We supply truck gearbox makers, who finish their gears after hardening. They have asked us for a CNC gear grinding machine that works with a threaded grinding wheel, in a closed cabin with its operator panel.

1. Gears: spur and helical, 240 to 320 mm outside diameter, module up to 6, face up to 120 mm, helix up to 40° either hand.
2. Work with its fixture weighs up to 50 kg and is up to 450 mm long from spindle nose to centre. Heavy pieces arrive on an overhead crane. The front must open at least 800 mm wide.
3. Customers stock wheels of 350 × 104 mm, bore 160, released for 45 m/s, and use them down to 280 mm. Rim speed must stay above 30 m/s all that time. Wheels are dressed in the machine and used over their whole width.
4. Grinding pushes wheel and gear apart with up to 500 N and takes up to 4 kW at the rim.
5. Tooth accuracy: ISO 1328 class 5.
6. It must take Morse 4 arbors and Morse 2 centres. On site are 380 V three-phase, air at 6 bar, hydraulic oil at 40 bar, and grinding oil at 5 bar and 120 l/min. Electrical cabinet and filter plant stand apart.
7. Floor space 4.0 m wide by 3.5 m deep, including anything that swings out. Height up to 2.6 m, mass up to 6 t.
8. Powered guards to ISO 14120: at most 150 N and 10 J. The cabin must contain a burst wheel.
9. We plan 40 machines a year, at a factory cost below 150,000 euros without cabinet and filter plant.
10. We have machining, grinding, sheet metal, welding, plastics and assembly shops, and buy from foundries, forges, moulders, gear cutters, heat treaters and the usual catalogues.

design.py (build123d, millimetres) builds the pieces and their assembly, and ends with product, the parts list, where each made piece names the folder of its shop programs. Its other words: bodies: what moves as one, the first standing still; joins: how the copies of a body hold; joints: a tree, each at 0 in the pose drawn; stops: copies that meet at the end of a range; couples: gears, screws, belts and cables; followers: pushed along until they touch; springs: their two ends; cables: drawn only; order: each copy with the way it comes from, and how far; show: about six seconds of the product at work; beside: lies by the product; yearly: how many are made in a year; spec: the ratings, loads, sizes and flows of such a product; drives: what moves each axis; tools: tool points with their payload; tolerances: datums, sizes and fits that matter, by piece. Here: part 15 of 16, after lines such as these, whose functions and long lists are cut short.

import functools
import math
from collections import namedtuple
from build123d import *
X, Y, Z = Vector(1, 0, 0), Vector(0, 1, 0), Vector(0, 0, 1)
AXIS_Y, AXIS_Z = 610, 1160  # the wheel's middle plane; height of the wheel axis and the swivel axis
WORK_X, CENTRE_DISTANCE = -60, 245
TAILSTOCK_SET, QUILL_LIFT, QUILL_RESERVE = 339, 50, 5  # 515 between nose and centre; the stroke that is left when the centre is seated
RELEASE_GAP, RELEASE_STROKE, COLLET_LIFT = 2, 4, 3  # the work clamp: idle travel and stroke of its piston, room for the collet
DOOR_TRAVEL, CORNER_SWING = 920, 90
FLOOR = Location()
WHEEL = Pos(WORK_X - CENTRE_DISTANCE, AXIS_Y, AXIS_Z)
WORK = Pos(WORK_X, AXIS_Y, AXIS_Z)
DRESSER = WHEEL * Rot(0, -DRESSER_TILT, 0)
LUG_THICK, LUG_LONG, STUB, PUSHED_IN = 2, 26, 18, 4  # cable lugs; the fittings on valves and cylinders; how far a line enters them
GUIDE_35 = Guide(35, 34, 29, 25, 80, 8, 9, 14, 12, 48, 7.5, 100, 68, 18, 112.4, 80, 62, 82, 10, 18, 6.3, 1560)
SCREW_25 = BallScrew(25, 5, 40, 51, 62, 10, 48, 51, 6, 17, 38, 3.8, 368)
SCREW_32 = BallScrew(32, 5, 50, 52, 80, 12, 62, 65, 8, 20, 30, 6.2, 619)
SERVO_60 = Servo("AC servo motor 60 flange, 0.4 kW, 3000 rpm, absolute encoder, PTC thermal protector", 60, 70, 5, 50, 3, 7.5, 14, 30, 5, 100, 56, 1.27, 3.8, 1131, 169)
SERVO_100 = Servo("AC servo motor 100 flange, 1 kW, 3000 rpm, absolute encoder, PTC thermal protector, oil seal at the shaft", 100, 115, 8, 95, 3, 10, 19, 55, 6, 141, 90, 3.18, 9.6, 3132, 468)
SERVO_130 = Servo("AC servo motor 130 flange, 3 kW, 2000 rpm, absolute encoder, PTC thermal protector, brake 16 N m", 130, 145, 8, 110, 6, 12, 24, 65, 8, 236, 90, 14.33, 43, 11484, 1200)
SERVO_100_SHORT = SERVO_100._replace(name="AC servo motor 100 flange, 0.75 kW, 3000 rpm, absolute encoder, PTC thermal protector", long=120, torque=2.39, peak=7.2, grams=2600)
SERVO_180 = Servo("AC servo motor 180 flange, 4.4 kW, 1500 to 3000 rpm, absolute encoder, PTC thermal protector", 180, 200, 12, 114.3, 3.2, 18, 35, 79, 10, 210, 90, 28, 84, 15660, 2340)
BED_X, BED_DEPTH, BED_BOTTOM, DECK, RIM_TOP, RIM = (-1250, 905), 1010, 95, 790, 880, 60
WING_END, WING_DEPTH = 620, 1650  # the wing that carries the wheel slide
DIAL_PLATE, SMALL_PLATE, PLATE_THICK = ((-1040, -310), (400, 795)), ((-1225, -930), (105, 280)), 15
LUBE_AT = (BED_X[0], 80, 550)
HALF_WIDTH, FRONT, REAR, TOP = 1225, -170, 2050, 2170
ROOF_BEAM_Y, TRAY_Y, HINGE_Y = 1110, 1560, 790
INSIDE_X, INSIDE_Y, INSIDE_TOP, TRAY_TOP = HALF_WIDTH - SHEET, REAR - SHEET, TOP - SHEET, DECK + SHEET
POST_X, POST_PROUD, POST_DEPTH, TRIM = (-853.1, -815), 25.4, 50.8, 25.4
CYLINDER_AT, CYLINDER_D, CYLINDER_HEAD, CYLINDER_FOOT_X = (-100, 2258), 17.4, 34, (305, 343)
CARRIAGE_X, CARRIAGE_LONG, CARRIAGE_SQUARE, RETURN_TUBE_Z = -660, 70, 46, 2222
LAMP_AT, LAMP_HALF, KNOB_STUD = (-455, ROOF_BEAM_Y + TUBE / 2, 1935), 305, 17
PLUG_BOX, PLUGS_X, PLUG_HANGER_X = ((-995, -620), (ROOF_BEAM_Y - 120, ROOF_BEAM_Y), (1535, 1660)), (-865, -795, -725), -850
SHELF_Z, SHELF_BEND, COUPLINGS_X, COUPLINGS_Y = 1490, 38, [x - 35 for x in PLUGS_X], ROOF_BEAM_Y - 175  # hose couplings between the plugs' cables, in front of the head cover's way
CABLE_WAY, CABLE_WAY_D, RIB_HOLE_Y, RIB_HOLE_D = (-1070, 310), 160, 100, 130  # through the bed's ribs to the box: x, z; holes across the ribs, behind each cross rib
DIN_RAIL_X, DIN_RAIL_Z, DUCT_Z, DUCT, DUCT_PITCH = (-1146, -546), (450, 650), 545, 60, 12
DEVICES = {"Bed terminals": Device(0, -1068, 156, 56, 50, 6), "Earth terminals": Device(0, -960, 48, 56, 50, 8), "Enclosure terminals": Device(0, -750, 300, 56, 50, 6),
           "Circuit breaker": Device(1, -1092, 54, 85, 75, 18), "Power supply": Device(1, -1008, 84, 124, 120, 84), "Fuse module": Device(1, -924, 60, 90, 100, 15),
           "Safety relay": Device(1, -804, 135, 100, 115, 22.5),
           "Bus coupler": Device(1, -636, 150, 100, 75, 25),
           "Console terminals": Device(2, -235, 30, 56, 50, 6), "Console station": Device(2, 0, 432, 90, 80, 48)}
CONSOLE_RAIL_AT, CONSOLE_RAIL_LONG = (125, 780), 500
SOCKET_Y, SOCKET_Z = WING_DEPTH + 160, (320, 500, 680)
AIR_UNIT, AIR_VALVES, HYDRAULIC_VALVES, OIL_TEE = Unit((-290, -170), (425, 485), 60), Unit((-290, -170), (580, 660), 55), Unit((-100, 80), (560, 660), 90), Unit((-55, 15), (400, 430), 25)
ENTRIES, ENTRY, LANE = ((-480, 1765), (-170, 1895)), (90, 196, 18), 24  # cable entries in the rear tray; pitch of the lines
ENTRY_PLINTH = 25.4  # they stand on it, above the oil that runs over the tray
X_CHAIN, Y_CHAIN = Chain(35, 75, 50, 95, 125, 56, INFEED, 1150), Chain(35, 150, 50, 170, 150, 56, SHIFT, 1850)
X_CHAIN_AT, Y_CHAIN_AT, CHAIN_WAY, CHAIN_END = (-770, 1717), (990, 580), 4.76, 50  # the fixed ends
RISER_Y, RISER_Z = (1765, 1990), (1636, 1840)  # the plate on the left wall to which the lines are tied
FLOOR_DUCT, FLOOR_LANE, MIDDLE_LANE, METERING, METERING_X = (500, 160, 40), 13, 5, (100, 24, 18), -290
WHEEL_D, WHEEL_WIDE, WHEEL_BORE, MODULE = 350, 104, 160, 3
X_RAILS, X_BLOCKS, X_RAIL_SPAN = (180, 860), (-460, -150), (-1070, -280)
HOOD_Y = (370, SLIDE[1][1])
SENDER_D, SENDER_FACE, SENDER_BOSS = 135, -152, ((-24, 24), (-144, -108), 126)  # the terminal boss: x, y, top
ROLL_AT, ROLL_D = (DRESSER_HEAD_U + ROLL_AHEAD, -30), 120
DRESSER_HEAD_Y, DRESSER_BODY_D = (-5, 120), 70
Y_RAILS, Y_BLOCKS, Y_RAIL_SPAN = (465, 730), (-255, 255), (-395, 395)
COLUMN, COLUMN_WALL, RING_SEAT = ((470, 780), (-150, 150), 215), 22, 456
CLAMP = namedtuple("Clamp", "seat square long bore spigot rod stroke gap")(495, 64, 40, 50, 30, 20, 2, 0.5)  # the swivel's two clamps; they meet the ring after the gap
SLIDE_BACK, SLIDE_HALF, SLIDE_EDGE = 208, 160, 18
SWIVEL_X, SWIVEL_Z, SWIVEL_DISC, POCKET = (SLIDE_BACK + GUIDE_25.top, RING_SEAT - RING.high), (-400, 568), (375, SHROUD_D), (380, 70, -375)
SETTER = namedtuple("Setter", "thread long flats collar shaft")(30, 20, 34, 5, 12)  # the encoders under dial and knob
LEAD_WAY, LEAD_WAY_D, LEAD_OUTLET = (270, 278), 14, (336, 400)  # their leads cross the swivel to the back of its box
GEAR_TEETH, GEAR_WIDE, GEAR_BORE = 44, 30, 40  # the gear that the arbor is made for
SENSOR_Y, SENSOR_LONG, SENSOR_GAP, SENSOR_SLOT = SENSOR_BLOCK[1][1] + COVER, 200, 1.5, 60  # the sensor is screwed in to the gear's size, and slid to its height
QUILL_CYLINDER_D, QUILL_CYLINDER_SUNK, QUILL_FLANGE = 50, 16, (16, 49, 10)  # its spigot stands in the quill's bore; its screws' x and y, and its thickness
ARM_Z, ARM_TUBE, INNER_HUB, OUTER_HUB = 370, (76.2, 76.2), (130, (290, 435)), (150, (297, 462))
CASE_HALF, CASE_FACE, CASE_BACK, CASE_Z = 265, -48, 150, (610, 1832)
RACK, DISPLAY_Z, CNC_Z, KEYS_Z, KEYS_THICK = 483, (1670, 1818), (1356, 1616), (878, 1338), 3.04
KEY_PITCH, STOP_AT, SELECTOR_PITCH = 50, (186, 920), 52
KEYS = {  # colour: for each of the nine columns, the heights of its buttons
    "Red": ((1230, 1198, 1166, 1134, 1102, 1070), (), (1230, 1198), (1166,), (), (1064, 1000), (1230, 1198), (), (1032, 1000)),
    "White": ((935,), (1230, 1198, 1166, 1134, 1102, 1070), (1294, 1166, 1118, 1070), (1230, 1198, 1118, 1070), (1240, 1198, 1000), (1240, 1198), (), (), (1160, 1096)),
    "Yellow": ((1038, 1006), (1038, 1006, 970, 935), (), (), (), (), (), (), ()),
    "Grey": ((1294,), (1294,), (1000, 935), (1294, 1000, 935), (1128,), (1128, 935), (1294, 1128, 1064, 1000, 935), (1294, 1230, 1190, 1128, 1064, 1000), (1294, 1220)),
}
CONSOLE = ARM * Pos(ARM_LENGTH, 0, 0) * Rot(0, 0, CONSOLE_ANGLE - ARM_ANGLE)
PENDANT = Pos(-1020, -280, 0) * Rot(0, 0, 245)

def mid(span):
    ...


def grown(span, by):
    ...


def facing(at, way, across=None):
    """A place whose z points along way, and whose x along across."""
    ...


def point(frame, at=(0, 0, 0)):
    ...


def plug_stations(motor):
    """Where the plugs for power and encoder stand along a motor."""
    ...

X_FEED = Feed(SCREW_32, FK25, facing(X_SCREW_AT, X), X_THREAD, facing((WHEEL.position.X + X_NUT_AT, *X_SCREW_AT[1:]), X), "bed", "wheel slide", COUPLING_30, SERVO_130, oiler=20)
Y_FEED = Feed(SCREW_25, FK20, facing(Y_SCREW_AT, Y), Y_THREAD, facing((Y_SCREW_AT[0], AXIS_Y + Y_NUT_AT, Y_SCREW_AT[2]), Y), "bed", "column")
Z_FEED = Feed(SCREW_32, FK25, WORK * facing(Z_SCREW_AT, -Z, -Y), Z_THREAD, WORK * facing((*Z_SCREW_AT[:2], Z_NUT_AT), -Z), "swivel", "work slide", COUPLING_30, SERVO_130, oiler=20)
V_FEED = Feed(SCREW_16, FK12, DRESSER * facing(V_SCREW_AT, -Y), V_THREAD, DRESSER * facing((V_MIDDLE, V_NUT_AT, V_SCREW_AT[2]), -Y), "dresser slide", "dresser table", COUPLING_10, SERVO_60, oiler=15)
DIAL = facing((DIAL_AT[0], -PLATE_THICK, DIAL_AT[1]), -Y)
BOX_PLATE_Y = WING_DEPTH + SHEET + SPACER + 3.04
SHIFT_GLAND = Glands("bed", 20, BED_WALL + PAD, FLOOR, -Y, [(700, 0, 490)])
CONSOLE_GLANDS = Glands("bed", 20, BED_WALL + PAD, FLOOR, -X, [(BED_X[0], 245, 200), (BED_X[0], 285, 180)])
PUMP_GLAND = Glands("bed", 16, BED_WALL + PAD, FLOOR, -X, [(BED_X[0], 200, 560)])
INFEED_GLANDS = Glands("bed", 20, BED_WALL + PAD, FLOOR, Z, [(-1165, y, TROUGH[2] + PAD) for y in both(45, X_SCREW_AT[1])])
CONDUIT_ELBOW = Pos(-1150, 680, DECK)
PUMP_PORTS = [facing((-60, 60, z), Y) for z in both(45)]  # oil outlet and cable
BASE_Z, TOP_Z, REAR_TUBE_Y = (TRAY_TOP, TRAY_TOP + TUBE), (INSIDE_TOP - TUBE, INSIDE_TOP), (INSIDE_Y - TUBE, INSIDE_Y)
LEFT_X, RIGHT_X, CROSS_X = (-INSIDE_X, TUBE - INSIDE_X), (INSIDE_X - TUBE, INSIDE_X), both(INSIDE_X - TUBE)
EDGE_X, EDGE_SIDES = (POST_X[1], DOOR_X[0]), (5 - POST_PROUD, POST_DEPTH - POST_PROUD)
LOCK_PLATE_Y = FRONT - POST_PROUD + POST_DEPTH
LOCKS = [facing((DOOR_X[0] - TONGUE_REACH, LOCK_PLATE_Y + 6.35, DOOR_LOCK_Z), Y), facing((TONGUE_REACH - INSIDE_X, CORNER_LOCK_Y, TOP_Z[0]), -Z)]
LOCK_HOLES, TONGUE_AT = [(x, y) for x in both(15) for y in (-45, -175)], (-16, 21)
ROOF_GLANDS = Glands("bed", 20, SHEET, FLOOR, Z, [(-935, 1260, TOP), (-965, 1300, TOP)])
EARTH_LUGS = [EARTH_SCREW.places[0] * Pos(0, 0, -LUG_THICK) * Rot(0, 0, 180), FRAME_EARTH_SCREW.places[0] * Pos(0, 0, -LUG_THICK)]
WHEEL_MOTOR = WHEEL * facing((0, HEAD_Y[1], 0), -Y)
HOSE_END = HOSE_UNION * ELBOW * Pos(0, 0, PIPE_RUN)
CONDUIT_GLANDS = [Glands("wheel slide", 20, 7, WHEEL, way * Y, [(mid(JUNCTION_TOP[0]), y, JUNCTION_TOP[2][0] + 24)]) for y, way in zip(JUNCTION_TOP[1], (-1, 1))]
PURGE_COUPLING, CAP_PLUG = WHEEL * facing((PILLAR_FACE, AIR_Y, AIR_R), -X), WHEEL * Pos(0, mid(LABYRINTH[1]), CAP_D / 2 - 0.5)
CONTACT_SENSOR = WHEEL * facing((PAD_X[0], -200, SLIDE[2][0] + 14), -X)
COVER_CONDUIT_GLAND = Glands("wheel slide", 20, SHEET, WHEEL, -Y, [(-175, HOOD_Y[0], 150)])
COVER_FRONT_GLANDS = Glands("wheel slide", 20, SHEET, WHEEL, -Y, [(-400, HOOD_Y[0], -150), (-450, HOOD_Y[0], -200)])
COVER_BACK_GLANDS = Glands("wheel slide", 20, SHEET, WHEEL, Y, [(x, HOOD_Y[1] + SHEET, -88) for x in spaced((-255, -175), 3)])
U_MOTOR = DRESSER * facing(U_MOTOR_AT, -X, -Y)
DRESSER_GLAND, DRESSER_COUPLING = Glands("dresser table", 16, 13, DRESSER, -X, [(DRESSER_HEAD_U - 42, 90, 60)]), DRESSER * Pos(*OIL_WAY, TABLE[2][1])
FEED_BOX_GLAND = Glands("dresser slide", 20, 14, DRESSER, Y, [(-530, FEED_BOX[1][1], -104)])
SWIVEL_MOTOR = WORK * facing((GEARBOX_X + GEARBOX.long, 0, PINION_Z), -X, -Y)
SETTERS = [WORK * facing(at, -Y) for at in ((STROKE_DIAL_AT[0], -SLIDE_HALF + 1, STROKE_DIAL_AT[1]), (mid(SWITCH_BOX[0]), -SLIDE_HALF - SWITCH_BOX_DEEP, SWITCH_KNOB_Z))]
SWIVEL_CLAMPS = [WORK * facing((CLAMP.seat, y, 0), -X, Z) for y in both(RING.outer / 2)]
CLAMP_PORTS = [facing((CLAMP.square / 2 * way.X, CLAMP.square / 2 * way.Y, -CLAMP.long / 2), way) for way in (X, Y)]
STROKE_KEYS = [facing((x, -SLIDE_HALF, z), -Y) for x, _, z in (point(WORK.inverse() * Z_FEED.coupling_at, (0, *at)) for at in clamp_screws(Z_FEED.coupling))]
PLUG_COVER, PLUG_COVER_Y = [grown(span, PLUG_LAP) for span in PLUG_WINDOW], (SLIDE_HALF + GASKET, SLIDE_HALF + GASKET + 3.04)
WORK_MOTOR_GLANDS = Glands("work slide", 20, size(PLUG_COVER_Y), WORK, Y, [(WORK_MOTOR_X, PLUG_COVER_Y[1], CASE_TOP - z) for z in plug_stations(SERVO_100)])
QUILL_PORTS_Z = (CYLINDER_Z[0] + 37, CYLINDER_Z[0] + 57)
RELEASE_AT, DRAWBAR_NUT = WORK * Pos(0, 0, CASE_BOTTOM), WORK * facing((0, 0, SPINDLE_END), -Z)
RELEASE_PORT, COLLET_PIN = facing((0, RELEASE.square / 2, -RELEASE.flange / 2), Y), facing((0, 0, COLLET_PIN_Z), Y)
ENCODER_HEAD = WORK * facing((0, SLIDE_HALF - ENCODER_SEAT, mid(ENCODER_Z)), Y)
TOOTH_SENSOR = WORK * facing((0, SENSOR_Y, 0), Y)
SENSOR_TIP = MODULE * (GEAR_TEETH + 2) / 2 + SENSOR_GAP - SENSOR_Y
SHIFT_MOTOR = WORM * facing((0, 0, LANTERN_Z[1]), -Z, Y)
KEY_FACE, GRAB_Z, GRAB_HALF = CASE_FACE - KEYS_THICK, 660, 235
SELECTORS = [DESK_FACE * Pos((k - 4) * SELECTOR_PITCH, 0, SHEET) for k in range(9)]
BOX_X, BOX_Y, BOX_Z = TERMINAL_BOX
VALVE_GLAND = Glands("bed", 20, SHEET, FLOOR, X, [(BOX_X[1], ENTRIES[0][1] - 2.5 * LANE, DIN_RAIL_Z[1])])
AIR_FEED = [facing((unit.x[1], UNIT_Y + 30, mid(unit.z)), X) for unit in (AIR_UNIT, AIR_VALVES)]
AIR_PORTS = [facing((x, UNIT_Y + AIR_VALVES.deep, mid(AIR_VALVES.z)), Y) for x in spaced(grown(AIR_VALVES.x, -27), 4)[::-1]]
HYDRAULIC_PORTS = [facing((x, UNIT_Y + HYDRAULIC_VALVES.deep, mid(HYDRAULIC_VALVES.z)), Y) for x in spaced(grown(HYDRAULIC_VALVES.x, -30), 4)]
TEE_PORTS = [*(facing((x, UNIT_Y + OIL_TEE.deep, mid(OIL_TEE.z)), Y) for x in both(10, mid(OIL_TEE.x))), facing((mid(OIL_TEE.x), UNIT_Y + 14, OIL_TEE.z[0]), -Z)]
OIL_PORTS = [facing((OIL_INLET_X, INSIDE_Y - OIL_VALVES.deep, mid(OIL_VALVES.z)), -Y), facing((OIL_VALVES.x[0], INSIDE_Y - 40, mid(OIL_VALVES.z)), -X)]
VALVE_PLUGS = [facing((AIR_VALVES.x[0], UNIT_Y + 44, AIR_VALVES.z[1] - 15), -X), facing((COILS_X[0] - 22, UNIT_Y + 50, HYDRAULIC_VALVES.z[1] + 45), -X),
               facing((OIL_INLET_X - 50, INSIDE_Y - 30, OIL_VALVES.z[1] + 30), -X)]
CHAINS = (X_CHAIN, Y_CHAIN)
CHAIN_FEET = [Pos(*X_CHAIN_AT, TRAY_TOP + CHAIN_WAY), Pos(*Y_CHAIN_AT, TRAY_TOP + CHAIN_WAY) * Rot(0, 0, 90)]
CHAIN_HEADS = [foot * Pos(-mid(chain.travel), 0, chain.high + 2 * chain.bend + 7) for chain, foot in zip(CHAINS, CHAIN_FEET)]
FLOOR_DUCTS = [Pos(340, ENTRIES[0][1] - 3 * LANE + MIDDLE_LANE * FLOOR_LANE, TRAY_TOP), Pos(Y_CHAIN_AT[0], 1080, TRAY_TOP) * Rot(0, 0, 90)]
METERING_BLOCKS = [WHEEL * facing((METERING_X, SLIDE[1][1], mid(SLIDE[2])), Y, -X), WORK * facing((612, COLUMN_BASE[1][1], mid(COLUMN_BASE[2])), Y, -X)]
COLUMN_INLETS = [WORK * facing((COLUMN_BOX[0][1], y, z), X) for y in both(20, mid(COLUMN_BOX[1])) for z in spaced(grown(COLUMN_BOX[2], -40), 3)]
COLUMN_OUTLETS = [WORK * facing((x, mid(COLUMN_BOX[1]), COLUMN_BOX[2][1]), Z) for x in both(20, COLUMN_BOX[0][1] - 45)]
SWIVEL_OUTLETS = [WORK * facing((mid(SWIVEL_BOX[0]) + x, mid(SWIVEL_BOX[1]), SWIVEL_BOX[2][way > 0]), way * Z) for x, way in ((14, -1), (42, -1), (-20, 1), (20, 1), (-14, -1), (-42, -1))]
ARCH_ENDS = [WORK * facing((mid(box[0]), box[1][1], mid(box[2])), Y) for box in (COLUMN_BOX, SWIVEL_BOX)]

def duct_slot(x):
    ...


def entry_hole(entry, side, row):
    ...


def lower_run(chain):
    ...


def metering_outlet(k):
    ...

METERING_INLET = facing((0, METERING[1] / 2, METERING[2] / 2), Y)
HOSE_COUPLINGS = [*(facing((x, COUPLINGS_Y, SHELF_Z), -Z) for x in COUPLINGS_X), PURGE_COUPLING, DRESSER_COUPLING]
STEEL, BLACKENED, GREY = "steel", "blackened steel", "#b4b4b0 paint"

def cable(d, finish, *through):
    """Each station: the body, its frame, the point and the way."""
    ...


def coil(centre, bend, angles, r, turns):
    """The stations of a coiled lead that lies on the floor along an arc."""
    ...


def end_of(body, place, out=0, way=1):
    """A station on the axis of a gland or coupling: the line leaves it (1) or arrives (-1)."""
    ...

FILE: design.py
def run(radius, *corners, body="bed", frame=FLOOR):
    """The stations of a line that follows straight runs with round bends."""
    corners = [Vector(corner) for corner in corners]
    ways = [(b - a).normalized() for a, b in zip(corners, corners[1:])]
    stations = [(corners[0], ways[0])]
    for corner, into, out in zip(corners[1:], ways, ways[1:]):
        back = radius * math.tan(math.radians(into.get_angle(out)) / 2)
        stations += [(corner - into * back, into), (corner + out * back, out)]
    stations.append((corners[-1], ways[-1]))
    return [(body, frame, tuple(at), way) for (at, way), last in zip(stations, [None, *stations]) if not last or (at - last[0]).length > 1]


def through_gland(through, k=0, way=1, aside=(0, 0)):
    """A line passes a gland outward (1) or inward (-1)."""
    return [(through.body, through.places[k], (*aside, z), way * Z) for z in (-max(through.wall, 9), through.long)[::way]]


def through_chain(k, across):
    """From a chain's fixed end round its loop to its moving end."""
    chain, foot = CHAINS[k], CHAIN_FEET[k]
    lower, low, high = lower_run(chain), chain.high / 2, chain.high / 2 + 2 * chain.bend
    fixed = [((CHAIN_END, low), -X), ((-lower, low), -X), ((-lower - chain.bend, low + chain.bend), Z), ((-lower, high), X)]
    return [*(("bed", foot, (x, across, z), way) for (x, z), way in fixed), (("wheel slide", "column")[k], foot, (CHAIN_END - mid(chain.travel), across, high), X)]


def into_lug(k):
    return ("bed", EARTH_LUGS[k], (0, LUG_LONG, 4), -Y)


def motor_plug(motor, place, k):
    """The top of a motor's plug for power (0) or encoder (1)."""
    return place * facing((0, 0.65 * motor.square, plug_stations(motor)[k]), Y)


RUBBER, PALE, HUB_FOOT = "black rubber", "#a39c80 plastic", OUTER_HUB[1][0] - 30
POWER, SIGNAL, CONTROL, EARTH, AIR, OIL = "#d9691e plastic", "#3c8a4a plastic", "grey plastic", "#9ab52a plastic", "#2f62b5 plastic", "#c9b98a plastic"
MOTOR_LEADS = ((12, POWER), (8, SIGNAL))
PLUGS = [facing((x, PLUG_BOX[1][0] - 44, mid(PLUG_BOX[2]) - 62), -Z) for x in PLUGS_X]
TERMINAL_Y, TERMINAL_FOOT, WAY_LEVEL = BOX_PLATE_Y + 38, DIN_RAIL_Z[0] - DEVICES["Bed terminals"].high / 2, CABLE_WAY[1]
ON_TRAY, OVER_TUBE, OVER_ENTRY, WALL_X = TRAY_TOP + 11, BASE_Z[1] + 9, TRAY_TOP + ENTRY_PLINTH + 80, LEFT_X[1] + 12
IN_CHAIN = point(CHAIN_FEET[0])[2] + X_CHAIN.high / 2


def box_wires():
    """From the sockets to the breaker and the terminals, and through the duct from device to device."""
    def terminal(name, x, y):
        device = DEVICES[name]
        return (duct_slot(device.x + x), y, DIN_RAIL_Z[device.rail] + device.high / 2 * (1 - 2 * device.rail))

    links = ((EARTH, "Power supply", 0, "Earth terminals", 0), (CONTROL, "Fuse module", -12, "Bed terminals", 48), (CONTROL, "Safety relay", -48, "Bed terminals", 60),
             (POWER, "Circuit breaker", 0, "Power supply", -24), (SIGNAL, "Bus coupler", -24, "Bed terminals", 72), (SIGNAL, "Bus coupler", 0, "Enclosure terminals", 72),
             (CONTROL, "Safety relay", -36, "Enclosure terminals", 24), (CONTROL, "Power supply", 24, "Fuse module", -24), (CONTROL, "Fuse module", 24, "Safety relay", -60),
             (CONTROL, "Fuse module", 0, "Bus coupler", -48), (CONTROL, "Safety relay", 0, "Enclosure terminals", -30), (SIGNAL, "Safety relay", 60, "Enclosure terminals", 120),
             (CONTROL, "Safety relay", 12, "Bus coupler", -60))
    wires = []
    for k, (finish, first, at, second, to) in enumerate(links):
        y = BOX_PLATE_Y + 11 + 4.5 * (k % 10)
        start, end = terminal(first, at, y), terminal(second, to, y)
        wires.append(cable(4, finish, *run(12, start, (*start[:2], DUCT_Z), (*end[:2], DUCT_Z), end)))
    inside, face, breaker = BOX_X[0] + 20 - PUSHED_IN, BOX_PLATE_Y + 7.5 + DEVICES["Bed terminals"].deep, DEVICES["Circuit breaker"]
    for z, finish, y, name, x in ((SOCKET_Z[1] + 15, POWER, -8, "Bed terminals", -20), (SOCKET_Z[1] + 35, POWER, 8, "Enclosure terminals", -100), (SOCKET_Z[0], SIGNAL, -8, "Bed terminals", 20),
                                  (SOCKET_Z[0] + 20, SIGNAL, 8, "Enclosure terminals", -130), (SOCKET_Z[2] - 30, EARTH, 0, "Earth terminals", 0)):
        x += DEVICES[name].x
        wires.append(cable(8 if finish == EARTH else 10, finish, *run(30, (inside, SOCKET_Y + y, z), (x, SOCKET_Y + y, z), (x, SOCKET_Y + y, DIN_RAIL_Z[0]), (x, face, DIN_RAIL_Z[0]))))
    top = DIN_RAIL_Z[1] + breaker.high / 2
    wires.append(cable(8, RUBBER, *run(24, (inside, SOCKET_Y, SOCKET_Z[2]), (breaker.x, SOCKET_Y, SOCKET_Z[2]), (breaker.x, SOCKET_Y, top + 50), (breaker.x, TERMINAL_Y, top + 50), (breaker.x, TERMINAL_Y, top))))
    return [*wires, cable(6, EARTH, ("bed", FLOOR, (point(EARTH_LUGS[0])[0], TERMINAL_Y, TERMINAL_FOOT), -Z), into_lug(0))]


def bed_lines():
    """From the lower terminals through the bed's ribs to what stands in it and on its outside."""
    def into_bed(lane, radius, y, *corners):
        x = CABLE_WAY[0] + 16 * (lane - 4)
        return run(radius, (x, TERMINAL_Y, TERMINAL_FOOT), (x, TERMINAL_Y, WAY_LEVEL), (x, y, WAY_LEVEL), *corners)

    lines = []
    for k, (d, finish) in enumerate(MOTOR_LEADS):
        (x, y, z), side = point(INFEED_GLANDS.places[k]), 2 * k - 1
        plug = Vector(point(motor_plug(X_FEED.motor, X_FEED.motor_at, k))) + Vector(-9, 10 * side, -d / 2 - 1)
        lines.append(cable(d, finish, *into_bed(1 - k, 36, y, (x, y, z - 80))[:-1], *through_gland(INFEED_GLANDS, k), ("bed", FLOOR, (x + 24, y + 15 * side, plug.Z - 50), Z),
                           *[("bed", FLOOR, (x + 70, y + 30 * side, plug.Z), X)] * (1 - k), ("bed", FLOOR, tuple(plug), X)))
    elbow = point(CONDUIT_ELBOW)
    lines.append(cable(6, CONTROL, *into_bed(2, 36, elbow[1], (*elbow[:2], elbow[2] - 150))[:-1], end_of("bed", CONDUIT_ELBOW, -30), end_of("bed", CONDUIT_ELBOW, 20),
                       ("bed", CONDUIT_ELBOW, (20, 0, 40), X), ("bed", CONDUIT_ELBOW, (48, 0, 40), X)))
    lines.append(cable(36, RUBBER, ("bed", CONDUIT_ELBOW, (48, 0, 40), X), ("bed", FLOOR, (-990, 560, 830), (-0.2, -1, 0)), ("wheel slide", FLOOR, (-900, 370, 840), X),
                       end_of("wheel slide", CONTACT_SENSOR, 50, -1)))
    for lane, k, d, finish, at, floor, name, x in ((4, 0, 14, RUBBER, (-8, 8), (-1480, -400, 60), "Console terminals", 0), (3, 1, 12, GREY, (11, 3), (-1560, -380, 20), "Console station", 60)):
        _, y, z = point(CONSOLE_GLANDS.places[k])
        lines.append(cable(d, finish, *into_bed(lane, 3 * d, y, (CABLE_WAY[0] + 16 * (lane - 4), y, z), (BED_X[0] + 40, y, z))[:-1], *through_gland(CONSOLE_GLANDS, k), ("bed", FLOOR, floor, (-0.5, -0.8, 0)),
                           *into_console(d, at, name, x)))
    _, y, z = point(PUMP_GLAND.places[0])
    lines.append(cable(6, CONTROL, *into_bed(5, 30, y, (CABLE_WAY[0] + 16, y, z), (BED_X[0] + 40, y, z))[:-1], *through_gland(PUMP_GLAND), end_of("bed", Pos(LUBE_AT) * PUMP_PORTS[1], STUB - PUSHED_IN, -1)))
    x, y, z = point(DIAL, (0, 20, -PLATE_THICK - 46))
    lines.append(cable(6, SIGNAL, *into_bed(6, 30, 100, (x, 100, WAY_LEVEL), (x, 100, z), (x, y, z))))
    for k, (d, finish, aside) in enumerate(((10, PALE, -3), (6, PALE, 5))):
        (x, _, z), y, plug = point(SHIFT_GLAND.places[0], (aside, 0, 0)), 125 + 25 * k, motor_plug(SERVO_100_SHORT, SHIFT_MOTOR, k)
        lines.append(cable(d, finish, *into_bed(7 + k, 30, y, (x, y, WAY_LEVEL), (x, y, z), (x, 40, z))[:-1], *through_gland(SHIFT_GLAND, aside=(aside, 0)),
                           ("bed", FLOOR, (x + 10 + 8 * k, -88, 570), Z), end_of("bed", plug, 0, -1)))
    return lines


def device_face(name, x, y, way):
    """A point on the top (1) or the underside (-1) of a device in the console."""
    return (DEVICES[name].x + x, y, CONSOLE_RAIL_AT[1] + way * DEVICES[name].high / 2)


def into_console(d, at, name, x):
    end = device_face(name, x, 92, -1)
    return run(3 * d, (*at, HUB_FOOT), (*at, CASE_Z[0] + 60), (*end[:2], CASE_Z[0] + 60), end, body="console", frame=CONSOLE)


def console_leads():
    """Each button, selector and front has a lead of several cores to the station or the terminals."""
    def lead(d, finish, *corners):
        return cable(d, finish, *run(4 * d, *corners, body="console", frame=CONSOLE))

    leads, columns = [], [sorted(z for columns in KEYS.values() for z in columns[k]) for k in range(9)]
    for k, column in enumerate(columns):
        for row, z in enumerate(column):
            end = device_face("Console station", (k - 4) * KEY_PITCH, 53 + 6 * row, 1)
            leads.append(lead(5, CONTROL, (end[0], KEY_FACE + 32, z), (*end[:2], z), end))
    for k, place in enumerate(SELECTORS):
        face = CONSOLE_RAIL_AT[0] - 7.5 - DEVICES["Console station"].deep
        leads.append(cable(5, CONTROL, end_of("console", place, -45, -1), ("console", CONSOLE, ((k - 4) * SELECTOR_PITCH, face, CONSOLE_RAIL_AT[1] - 25), Y)))
    x, y, z = device_face("Console terminals", 0, 84, 1)
    leads.append(lead(5, CONTROL, (STOP_AT[0], KEY_FACE + 43.5, STOP_AT[1]), (STOP_AT[0], 25, STOP_AT[1]), (x, 25, STOP_AT[1]), (x, y, STOP_AT[1]), (x, y, z)))
    for span, deep, side in ((DISPLAY_Z, 60, -1), (CNC_Z, 110, 1)):
        supply, bus = device_face("Console terminals", 7 * side, 102, 1), device_face("Console station", 125 - 8 * side, 105, 1)
        leads.append(lead(6, CONTROL, (-175, CASE_FACE + deep, mid(span)), (-175, supply[1], mid(span)), (*supply[:2], mid(span)), supply))
        leads.append(lead(6, SIGNAL, (bus[0], CASE_FACE + deep, mid(span)), (*bus[:2], mid(span)), bus))
    start, end = device_face("Console terminals", 0, 76, -1), device_face("Console station", -195, 76, -1)
    return [*leads, lead(4, CONTROL, start, (*start[:2], end[2] - 25), (*end[:2], end[2] - 25), end)]


def out_of_box(side, row):
    """From the enclosure's terminals up to a hole of the first cable entry."""
    hole, x, z = entry_hole(0, side, row), DEVICES["Enclosure terminals"].x + 130 - 20 * (2 * row + (side > 0)), 275 - 15 * side
    return [("bed", FLOOR, (x, TERMINAL_Y, TERMINAL_FOOT), -Z), *run(48, (x + 70, hole.Y, z), (hole.X, hole.Y, z), hole)]


def off_plate(port, side, row):
    """From a port on the service plate up to a hole of the second cable entry."""
    return [end_of("bed", port, STUB), ("bed", FLOOR, tuple(entry_hole(1, side, row) - 20 * Z), Z)]


def over_tray(hole, radius, *corners, high=OVER_ENTRY):
    return run(radius, hole + ENTRY[2] * Z, (hole.X, hole.Y, high), (hole.X + math.copysign(2 * radius + 20, corners[0][0] - hole.X), hole.Y, high), *corners)


def infeed_lines():
    """Through the infeed's chain: the wheel motor, the balancing head and oil for the ways."""
    lines, (start, middle, _), (head, _, top) = [], point(CHAIN_FEET[0], (CHAIN_END, 0, 0)), point(CHAIN_HEADS[0], (CHAIN_END, 0, -X_CHAIN.high / 2 - 7))
    for k, (d, finish) in enumerate((*MOTOR_LEADS, (8, CONTROL))):
        y, (x, back, z) = middle - 27 + 18 * k, point(COVER_BACK_GLANDS.places[k], (0, 0, -9))
        if k < 2:
            plug = Vector(point(motor_plug(SERVO_180, WHEEL_MOTOR, k)))
            inside = [(x, plug.Y, z), (x, plug.Y, plug.Z + 60), plug + 60 * Z, plug]
        else:
            front = Vector(point(COVER_CONDUIT_GLAND.places[0], (0, 0, -9)))
            inside = [(x, front.Y + 120, z), (x, front.Y + 120, front.Z), front + 40 * Y, front]
        lines.append(cable(d, finish, *out_of_box(-1, k), *over_tray(entry_hole(0, -1, k), 36, (start + 25, y, IN_CHAIN), (start, y, IN_CHAIN))[:-1], *through_chain(0, y - middle),
                           *run(36, (head, y, top), (x, y, top), (x, back, z), body="wheel slide")[1:], *run(36 - 12 * (k == 2), (x, back, z), *inside, body="wheel slide")[1:]))
    y, inlet = middle + 27, Vector(point(METERING_BLOCKS[0] * METERING_INLET, (0, 0, 12)))
    feed = over_tray(entry_hole(1, -1, 0), 60, (start + 150, y + 8, OVER_ENTRY + 40), (start + 50, y, IN_CHAIN), (start, y, IN_CHAIN), high=OVER_ENTRY + 40)
    return [*lines, cable(6, OIL, *off_plate(TEE_PORTS[0], -1, 0), *feed[:-1], *through_chain(0, y - middle),
                          *run(50, (head, y, top), (inlet.X, y, top), (inlet.X, y, inlet.Z + 60), inlet + 60 * Z, inlet, body="wheel slide")[1:])]


def to_shift_chain(lane, hole):
    """Along the rear and the side tray, and through the shift's chain."""
    across = FLOOR_LANE * (lane - MIDDLE_LANE)
    x, y, end = Y_CHAIN_AT[0] + across, FLOOR_DUCTS[0].position.Y + across, Y_CHAIN_AT[1] + CHAIN_END
    corners = [(hole.X + 230, y, ON_TRAY), (x - 320, y, ON_TRAY), (x - 130, y, OVER_TUBE), (x, y, OVER_TUBE), (x, TRAY_Y - 30, OVER_TUBE), (x, TRAY_Y - 200, ON_TRAY),
               (x, end + 170, ON_TRAY), (x, end + 50, IN_CHAIN), (x, end, IN_CHAIN)]
    return [*over_tray(hole, 48, *corners)[:-1], *through_chain(1, -across)]

def shift_lines():
    """The swivel's, the stroke's and the work spindle's motor by way of the two junction boxes; oil for the ways."""
    lines = [cable(*MOTOR_LEADS[k // 3], *out_of_box(1, k), *to_shift_chain(k, entry_hole(0, 1, k)), end_of("column", place, 20, -1)) for k, place in enumerate(COLUMN_INLETS)]
    lines.append(cable(25, RUBBER, end_of("column", ARCH_ENDS[0], 28), ("column", WORK, (705, 560, 65), (0.1, 1, -0.1)), ("swivel", WORK, (493, 880, 282), (-1, 0, 1)),
                       ("swivel", WORK, (281, 560, 500), (0.1, -1, -0.1)), end_of("swivel", ARCH_ENDS[1], 28, -1)))
    (x, z), cell, key_hole = LEAD_WAY, SLIDE_HALF - 42, max((point(place) for place in STROKE_KEYS), key=lambda at: at[2])
    for k, place in enumerate(SETTERS):
        start, aside = point(WORK.inverse() * place, (0, 0, -SETTER.long)), 2.5 - 5 * k
        start = (key_hole[0], start[1], key_hole[2]) if k else start
        lines.append(cable(4, SIGNAL, *run(12, start, (start[0], -cell, start[2]), (x, -cell, z + aside), (x, cell, z + aside), *((LEAD_OUTLET[0] - aside, y, LEAD_OUTLET[1]) for y in (cell, SLIDE_HALF)),
                                           body="swivel", frame=WORK)))
    for k, (d, finish) in enumerate(MOTOR_LEADS):
        start, plug = Vector(point(COLUMN_OUTLETS[k], (0, 0, 20))), Vector(point(motor_plug(SERVO_130, SWIVEL_MOTOR, k)))
        lines.append(cable(d, finish, *run(60, start, (start.X, start.Y, plug.Z + 70), plug + 70 * Z, plug, body="column")))
        start, plug = Vector(point(WORK.inverse() * SWIVEL_OUTLETS[2 + k], (0, 0, 20))), Vector(point(WORK.inverse() * motor_plug(Z_FEED.motor, Z_FEED.motor_at, k))) + Vector(7, 10 - 20 * k, 9)
        aside, over = plug.Y + 20 * (1 - k), SWIVEL_Z[1] + 30
        lines.append(cable(d, finish, *run(36, start, (start.X, start.Y, over), (plug.X, aside, over), (plug.X, aside, plug.Z + 80 - 70 * k), body="swivel", frame=WORK), ("swivel", WORK, tuple(plug), -Z)))
        lines.append(cable(d, finish, end_of("swivel", SWIVEL_OUTLETS[k], 20), ("swivel", WORK, (330 + 28 * k, 340, 90), (-0.2, 1, -0.9)), ("work slide", WORK, (230 + 20 * k, 520, -150 + 30 * k), (-0.4, 0, -1)),
                           ("work slide", WORK_MOTOR_GLANDS.places[k], (10, 0, 170), (-0.2, 0, -1)),
                           *through_gland(WORK_MOTOR_GLANDS, k, -1)[:1], ("work slide", WORK_MOTOR_GLANDS.places[k], (0, 0, 0.65 * SERVO_100.square - PLUG_COVER_Y[1]), -Z)))
    lines.append(cable(6, SIGNAL, end_of("swivel", SWIVEL_OUTLETS[4], 20), ("swivel", WORK, (275, 310, 60), -Z), ("work slide", WORK, (100, 330, -230), (-1, 0, -1)), end_of("work slide", ENCODER_HEAD, 20, -1)))
    lines.append(cable(5, SIGNAL, end_of("swivel", SWIVEL_OUTLETS[5], 20), ("swivel", WORK, (235, 290, 120), (-0.3, 0, -1)), ("work slide", WORK, (70, 350, -20), (-1, 0, 0.2)), end_of("work slide", TOOTH_SENSOR, SENSOR_TIP + SENSOR_LONG + 15, -1)))
    inlet, x = Vector(point(METERING_BLOCKS[1] * METERING_INLET, (0, 0, 12))), Y_CHAIN_AT[0] + MIDDLE_LANE * FLOOR_LANE
    _, y, z = point(CHAIN_HEADS[1], (CHAIN_END, 0, -Y_CHAIN.high / 2 - 7))
    return [*lines, cable(6, OIL, *off_plate(TEE_PORTS[1], 1, 4), *to_shift_chain(2 * MIDDLE_LANE, entry_hole(1, 1, 4)), *run(60, (x, y, z), (x, inlet.Y, z), (x, inlet.Y, inlet.Z + 70), inlet + 70 * Z, inlet, body="column")[1:])]


def hydraulic_lines():
    """Through the shift's chain to the swivel's clamps, the two ends of the quill's cylinder and the work clamp's; a pipe joins the clamps."""
    def hose(k, *stations):
        return cable(8, PALE, *off_plate(HYDRAULIC_PORTS[k], 1, k), *to_shift_chain(6 + k, entry_hole(1, 1, k)), ("column", WORK, (860, 320 + 18 * k, 20), (-1, 0.5, 0.1)), *stations)

    lines = [hose(0, ("column", WORK, (620, 365, 10), -X), end_of("column", SWIVEL_CLAMPS[1] * CLAMP_PORTS[1], STUB, -1))]
    for k, z in enumerate((0, 18)):
        lines.append(hose(1 + k, ("column", WORK, (560, 420 + z, 110), (-1, 0.5, 0.4)), ("swivel", WORK, (290, 615 + z, 230), (-1, 0, 0.3)), ("work slide", WORK, (90 - z, 450 + z, 300), (-0.5, -1, 0.3)),
                          ("work slide", WORK, (10, 170 + z, 350 + z), (-0.1, -1, 0.1)), ("tailstock", WORK, (0, QUILL_CYLINDER_D / 2 + 9, QUILL_PORTS_Z[k]), -Y)))
    lines.append(hose(3, ("column", WORK, (560, 440, 70), (-1, 0, 0)), ("swivel", WORK, (330, 350, -60), (-0.7, -0.4, -1)), ("work slide", WORK, (150, 215, -360), (-1, -0.5, -0.8)),
                      ("work slide", WORK, (40, 165, -450), (-0.6, -0.6, -0.8)), end_of("work slide", RELEASE_AT * RELEASE_PORT, STUB, -1)))
    start, end = (Vector(point(place * CLAMP_PORTS[0], (0, 0, STUB))) for place in SWIVEL_CLAMPS)
    over = (AXIS_Z + COLUMN[2] + 8 - start.Z) * Z
    return [*lines, cable(8, "zinc steel", *run(40, start, start + over, end + over, end, body="column"))]


def oil_lines():
    """From the pump to the tee, and from each metering block to four guide blocks and the screw's nut."""
    start, inlet, wall, rear, low = *(Vector(point(port, (0, 0, STUB - PUSHED_IN))) for port in (Pos(LUBE_AT) * PUMP_PORTS[0], TEE_PORTS[2])), BED_X[0] - 6, WING_DEPTH + 20, 150
    lines = [cable(6, OIL, *run(60, start, start + 120 * Y, (wall, 420, start.Z), (wall, 700, start.Z), (wall, 700, low), (wall, rear, low), (inlet.X, rear, low), inlet))]
    cap, side, low = GUIDE_35.long / 2 - 8, 0.48 * GUIDE_35.body, DECK + 9
    (left, right), (front, back) = [WHEEL.position.X + x for x in grown(X_BLOCKS, -cap)], [AXIS_Y + y for y in X_RAILS]
    nut = Vector(point(X_FEED.nut, (SCREW_32.flange / 2, 0, -SCREW_32.thick / 2)))
    infeed = ([(None, back + 60), (right, back + 60), (right, back + side)], [(None, nut.Y + 65), (nut.X, nut.Y + 65), Vector(nut.X, nut.Y + 65, low), Vector(nut.X, nut.Y + 25, low), nut + 25 * Y, nut],
              *([(None, front + 65), (x, front + 65), (x, front + side)] for x in (right, left)), [(None, back + 60), (left, back + 60), (left, back + side)])
    (left, right), (front, back) = [WORK_X + x for x in Y_RAILS], (AXIS_Y + Y_BLOCKS[0] + cap, AXIS_Y + Y_BLOCKS[1] - cap)
    nut = Vector(point(Y_FEED.nut, (SCREW_25.flange / 2, 0, -SCREW_25.thick / 2)))
    shift = ([(None, back), (right - side, back)], [(None, front), (right - side, front)], [(None, nut.Y - 52), (nut.X + 17, nut.Y - 52), nut + (17, -52, 0), nut + 17 * X, nut],
             [(None, front + 50), (left + 53, front + 50), (left + 53, front), (left + side, front)], [(None, back), (left + side, back)])
    for body, place, routes, z in zip(("wheel slide", "column"), METERING_BLOCKS, (infeed, shift), (DECK + 35, DECK + 13)):
        for k, corners in enumerate(routes):
            start = point(place * metering_outlet(k), (0, 0, 12))
            corners = [c if isinstance(c, Vector) else (*(own if v is None else v for v, own in zip(c, start)), z) for c in corners]
            lines.append(cable(4, OIL, *run(12, start, (*start[:2], z), *corners, body=body)))
    return lines


def up_riser(hole, radius, leaves, *corners):
    """Over the rear tray to the left wall, up the riser and forward along it as far as leaves."""
    y, z = hole.Y, hole.Y + RISER_Z[0] - RISER_Y[0]
    corners = [(*corner, z)[:3] for corner in corners]
    return over_tray(hole, radius, (hole.X - 260, y, ON_TRAY), (WALL_X, y, ON_TRAY), (WALL_X, y, z), *([(WALL_X, leaves, z)] if leaves else []), *corners)


def riser_lines():
    """The plug box, the interlocks, the door's cylinder, sealing air and the valves."""
    box_y, box_z, under_roof, behind = mid(PLUG_BOX[1]), mid(PLUG_BOX[2]), TOP_Z[0] - 30, ROOF_BEAM_Y + 100
    door, corner = (Vector(point(place, (0, -210, TONGUE_AT[1]))) for place in LOCKS)
    lines = [cable(16, POWER, *out_of_box(-1, 4), *up_riser(entry_hole(0, -1, 4), 48, box_y + 300, (WALL_X, box_y + 100, box_z), (WALL_X, box_y, box_z), (PLUG_BOX[0][0] - 24, box_y, box_z))),
             cable(6, CONTROL, *out_of_box(-1, 5), *up_riser(entry_hole(0, -1, 5), 48, HINGE_Y + 80, (WALL_X, HINGE_Y + 80, corner.Z), (WALL_X, corner.Y + 250, corner.Z), corner + 100 * Y, corner)),
             cable(6, CONTROL, *out_of_box(-1, 6), *up_riser(entry_hole(0, -1, 6), 48, behind, (door.X, behind), (door.X, behind, under_roof), (door.X, door.Y, under_roof), door))]
    for k, x in enumerate(COUPLINGS_X[::2]):
        y, z = ROOF_BEAM_Y + 280 + 30 * k, SHELF_Z + SHELF_BEND
        lines.append(cable(6, AIR, *off_plate(AIR_PORTS[k], -1, 2 + k), *up_riser(entry_hole(1, -1, 2 + k), 60, y, (x, y), (x, y, z), (x, COUPLINGS_Y + 60, z)), *onto_shelf(x)))
    for k, place in enumerate(ROOF_GLANDS.places):
        (x, y, _), z, port = point(place), TOP + 80, Vector(POST_X[0] - 14, CYLINDER_AT[0], CYLINDER_AT[1] - 10 + 20 * k)
        lines.append(cable(8, AIR, *off_plate(AIR_PORTS[2 + k], -1, 4 + k),
                           *up_riser(entry_hole(1, -1, 4 + k), 56, y, (x, y), (x, y, z), (x, y - 110, z), (x, y - 260, TOP + 4), (x, port.Y + 260, TOP + 4), (x, port.Y + 90, port.Z), (x, port.Y, port.Z), port)))
    (x, y, z), hole = point(EARTH_LUGS[1]), entry_hole(0, -1, 3)
    lines.append(cable(6, EARTH, *out_of_box(-1, 3), *run(24, hole + ENTRY[2] * Z, (hole.X, hole.Y, z + 90), (x, y + 100, z + 90))[:-1], into_lug(1)))
    coupler = DEVICES["Bus coupler"]
    for k, aside in enumerate(((-4, -3), (0, 4), (4, -3))):
        start = ("bed", VALVE_GLAND.places[0], (*aside, coupler.x + coupler.wide / 2 - BOX_X[1]), Z)
        hole, plug = entry_hole(1, -1, 6), Vector(point(VALVE_PLUGS[k], (0, 0, STUB)))
        ends = ([end_of("bed", VALVE_PLUGS[0], out, -1) for out in (STUB, STUB - PUSHED_IN)], [("bed", FLOOR, (AIR_VALVES.x[0] + 40, plug.Y, plug.Z), X), end_of("bed", VALVE_PLUGS[1], STUB, -1)],
                [("bed", FLOOR, (AIR_VALVES.x[0] - 20, plug.Y - 220, 690), Y), ("bed", FLOOR, tuple(hole - 20 * Z), Z),
                 *up_riser(hole, 48, None)[:-1], *run(48, (WALL_X, hole.Y, plug.Z - 100), (WALL_X, hole.Y, plug.Z), (WALL_X + 200, plug.Y, plug.Z), plug)])
        lines.append(cable(5, CONTROL, start, *through_gland(VALVE_GLAND, aside=aside)[1:], *ends[k]))
    return [*lines, cable(8, AIR, *run(35, *(point(AIR_FEED[k], (0, 0, STUB + out)) for k, out in ((0, 0), (0, 38), (1, 38), (1, 0))))),
            cable(10, RUBBER, end_of("bed", OIL_PORTS[1], STUB), ("bed", FLOOR, (COUPLINGS_X[1], INSIDE_Y - 350, SHELF_Z + 50), -Y), ("bed", FLOOR, (COUPLINGS_X[1], ROOF_BEAM_Y + 80, SHELF_Z + SHELF_BEND), -Y), *onto_shelf(COUPLINGS_X[1]))]


def onto_shelf(x):
    return [("bed", FLOOR, (x, COUPLINGS_Y + 33, SHELF_Z + SHELF_BEND), -Y), ("bed", FLOOR, (x, COUPLINGS_Y, SHELF_Z + 5), -Z)]


def off_plug(k):
    """From a plug of the plug box down through the shelf's notch."""
    return [end_of("bed", PLUGS[k], out) for out in (0, PLUGS[k].position.Z - SHELF_Z)]


def dresser_leads():
    """From the glands at which the plug box's three cables end to the dresser's motors."""
    leads = [cable(6, POWER, through_gland(DRESSER_GLAND, 0, -1)[0], ("dresser table", DRESSER, (ROLL_AT[0] - 22, 90, 60), X), ("dresser table", DRESSER, (ROLL_AT[0], 90, DRESSER_BODY_D / 2), -Z))]
    for k, finish in enumerate((POWER, SIGNAL)):
        u, y, w = point(DRESSER.inverse() * motor_plug(SERVO_60, U_MOTOR, k), (0, 0, -5))
        leads.append(cable(6, finish, *through_gland(FEED_BOX_GLAND, 0, -1, (8 * k - 4, 0)), ("dresser slide", DRESSER, (-534 + 8 * k, -70, -104), -Y), ("dresser slide", DRESSER, (u, y + 9, w), -Y)))
        leads.append(cable(6, finish, *through_gland(COVER_FRONT_GLANDS, 0, -1, (0, 4 - 8 * k)), ("wheel slide", WHEEL, (-335, HOOD_Y[0] + 65 + 35 * k, -75 - 10 * k), X),
                           end_of("dresser slide", motor_plug(SERVO_60, V_FEED.motor_at, k), 0, -1)))
    return leads

# Supplies, from what stands apart: the cabinet, 380 V three-phase, 40 A, 26 kVA, by the three sockets of the terminal box; air at 6 bar by the air unit, for the door too;
# hydraulic oil at 40 bar by the hydraulic valves; grinding oil at 5 bar and 120 l/min by the oil valves, which leaves by the sump's outlet.
# Motor socket: the cabinet's servo drives, each with its breaker and its input for the motor's thermal protector.
#   By the bed terminals and through the bed: X 3 kW 9 A with its 24 V brake, Y 0.75 kW 2 A.
#   By the enclosure terminals and the infeed's chain: wheel 4.4 kW 12 A.
#   By the shift's chain and the two junction boxes: swivel and Z 3 kW 9 A each, with their 24 V brakes; work 1 kW 3 A.
#   By the riser and the plug box: U, V and dressing spindle 0.4 kW 1.2 A each.
# Signal socket: the motors' encoders and the work spindle's, by the same ways; the fieldbus to the bus coupler and the console; the safety relay's contacts to the drives' safe torque off.
# Mains socket: breaker C 6 A, power supply 24 V 20 A, and four electronic fuses of 6 A:
#   1 console (panel 60 W, display 15 W, station 30 W with buttons and selectors, pendant), through the pivot pin; 2 lamp 24 W and balancing head;
#   3 bus coupler, whose outputs switch the lubrication pump 30 W, air valves, hydraulic valves and oil valves, and which reads dial, contact sensor, tooth sensor and pressure switches,
#     and by the swivel's box the two encoders that set the middle and the length of the stroke;
#   4 safety relay, with the stop button's and the interlocks' two contacts each, and the interlocks' solenoids 8 W.
# The door's safety edge reaches the safety relay's edge module by the plug box; the door valve's closing coil is fed through that module, which switches it to opening on a touch.
# The safety relay's speed module reads the wheel motor's encoder: above 2400 rpm (44 m/s) it stops the drives, and it keeps the doors locked until the wheel stands.
# Earth: from the mains socket to the earth terminals, and on to a stud in the bed and one in the enclosure's frame; each motor by its cable.
CABLES = [
    *box_wires(), *bed_lines(), *infeed_lines(), *shift_lines(), *hydraulic_lines(), *riser_lines(), *oil_lines(), *dresser_leads(), *console_leads(),
    cable(12, RUBBER, *(("bed", FLOOR, (x, CYLINDER_AT[0], RETURN_TUBE_Z), X) for x in (POST_X[1], CYLINDER_FOOT_X[0]))),
    cable(38, RUBBER, end_of("bed", OIL_PORTS[0], 60), ("bed", FLOOR, (-510, 1400, 1500), -Y), end_of("wheel slide", HOSE_END, 85, -1)),
    cable(16, RUBBER, through_gland(CONDUIT_GLANDS[0])[1], ("wheel slide", WHEEL, (10, -95, 310), (0.4, -0.8, -0.5)),
          ("wheel slide", WHEEL, (-30, -132, 235), (-0.8, -0.1, -1)), ("wheel slide", WHEEL, (-74, -138, 162), -Z), ("wheel slide", WHEEL, (SENDER_BOSS[0][0], -132, SENDER_BOSS[2] - 14), X)),
    cable(16, RUBBER, through_gland(CONDUIT_GLANDS[1])[1], ("wheel slide", WHEEL, (-150, 245, 322), -X), ("wheel slide", WHEEL, (-225, 255, 235), -Z), *through_gland(COVER_CONDUIT_GLAND, 0, -1)),
    cable(10, PALE, *off_plug(2), ("dresser table", WHEEL, (-440, 130, 0), (1, -0.6, -0.6)), through_gland(DRESSER_GLAND, 0, -1)[0]),
    cable(14, PALE, *off_plug(1), ("wheel slide", WHEEL, (-460, 240, -70), (0.3, 0, -1)), *through_gland(COVER_FRONT_GLANDS, 0, -1)[:1]),
    cable(16, RUBBER, *off_plug(0), ("bed", FLOOR, (-930, 850, 1100), (0, -0.1, -1)), *through_gland(FEED_BOX_GLAND, 0, -1)[:1]),
    cable(14, RUBBER, end_of("bed", HOSE_COUPLINGS[2], 55), ("wheel slide", WHEEL, (-350, 265, 20), (1, -0.4, 0)), end_of("wheel slide", PURGE_COUPLING, 55, -1)),
    cable(12, RUBBER, end_of("bed", HOSE_COUPLINGS[1], 55), ("dresser table", WHEEL, (-500, 190, -65), (1, -0.6, 0)), end_of("dresser table", DRESSER_COUPLING, 55, -1)),
    cable(14, PALE, end_of("bed", HOSE_COUPLINGS[0], 55), ("wheel slide", WHEEL, (-540, 270, -110), (0.4, -0.1, -1)), *through_gland(COVER_FRONT_GLANDS, 1, -1)),
    cable(7, RUBBER, ("bed", PENDANT, (-135, 0, 25), -X), *coil(Pos(PENDANT.position.X, PENDANT.position.Y, 28), 215, (15, -125), 24, 26), ("bed", FLOOR, (-1400, -460, 10), -X),
          *into_console(7, (0, -12), "Console station", -60)),
    cable(8, RUBBER, ("bed", Pos(LAMP_AT), (15 - LAMP_HALF, 36, 0), Y), ("bed", Pos(LAMP_AT), (15 - LAMP_HALF, 70, -90), -Z), ("bed", FLOOR, (PLUGS_X[2], mid(PLUG_BOX[1]), PLUG_BOX[2][1] + 20), -Z)),
    cable(5, CONTROL, *run(40, *((mid(EDGE_X), y, z) for y, z in ((LOCK_PLATE_Y, TOP_Z[0]), (mid(PLUG_BOX[1]), TOP_Z[0]), (mid(PLUG_BOX[1]), PLUG_BOX[2][1] + 20))))),
]


def grinding(turns, shift, **axes):
    """The work turns one tooth for each turn of the wheel, and rolls along it as it is shifted."""
    work = 360 * turns / GEAR_TEETH + math.degrees(2 * shift / (MODULE * GEAR_TEETH))
    return {"wheel spindle": 360 * turns, "work spindle": work, "centre": work, "y axis": shift, **axes}


SHOW = [
    {"move": {"door": DOOR_TRAVEL, "x axis": -100, "quill": QUILL_LIFT, "release": RELEASE_STROKE}, "seconds": 1},
    {"move": {"a axis": 25, "y axis": -60, "v axis": 60, "u axis": 4, "dresser spindle": -1440, "quill": 0, "release": 0}, "seconds": 1},
    {"move": {"a axis": 0, "y axis": 0, "v axis": 0, "u axis": 0, "z axis": -45}, "seconds": 0.8},
    {"move": {"x axis": 0, "front clamp": CLAMP.gap, "rear clamp": CLAMP.gap}, "seconds": 0.5},
    {"move": grinding(1, 0, **{"x axis": 7.5}), "seconds": 0.4, "steady": True},
    {"move": grinding(5, 10, **{"z axis": 45}), "seconds": 1.6, "steady": True},
    {"move": {"x axis": -60, "z axis": 0}, "seconds": 0.7},
]
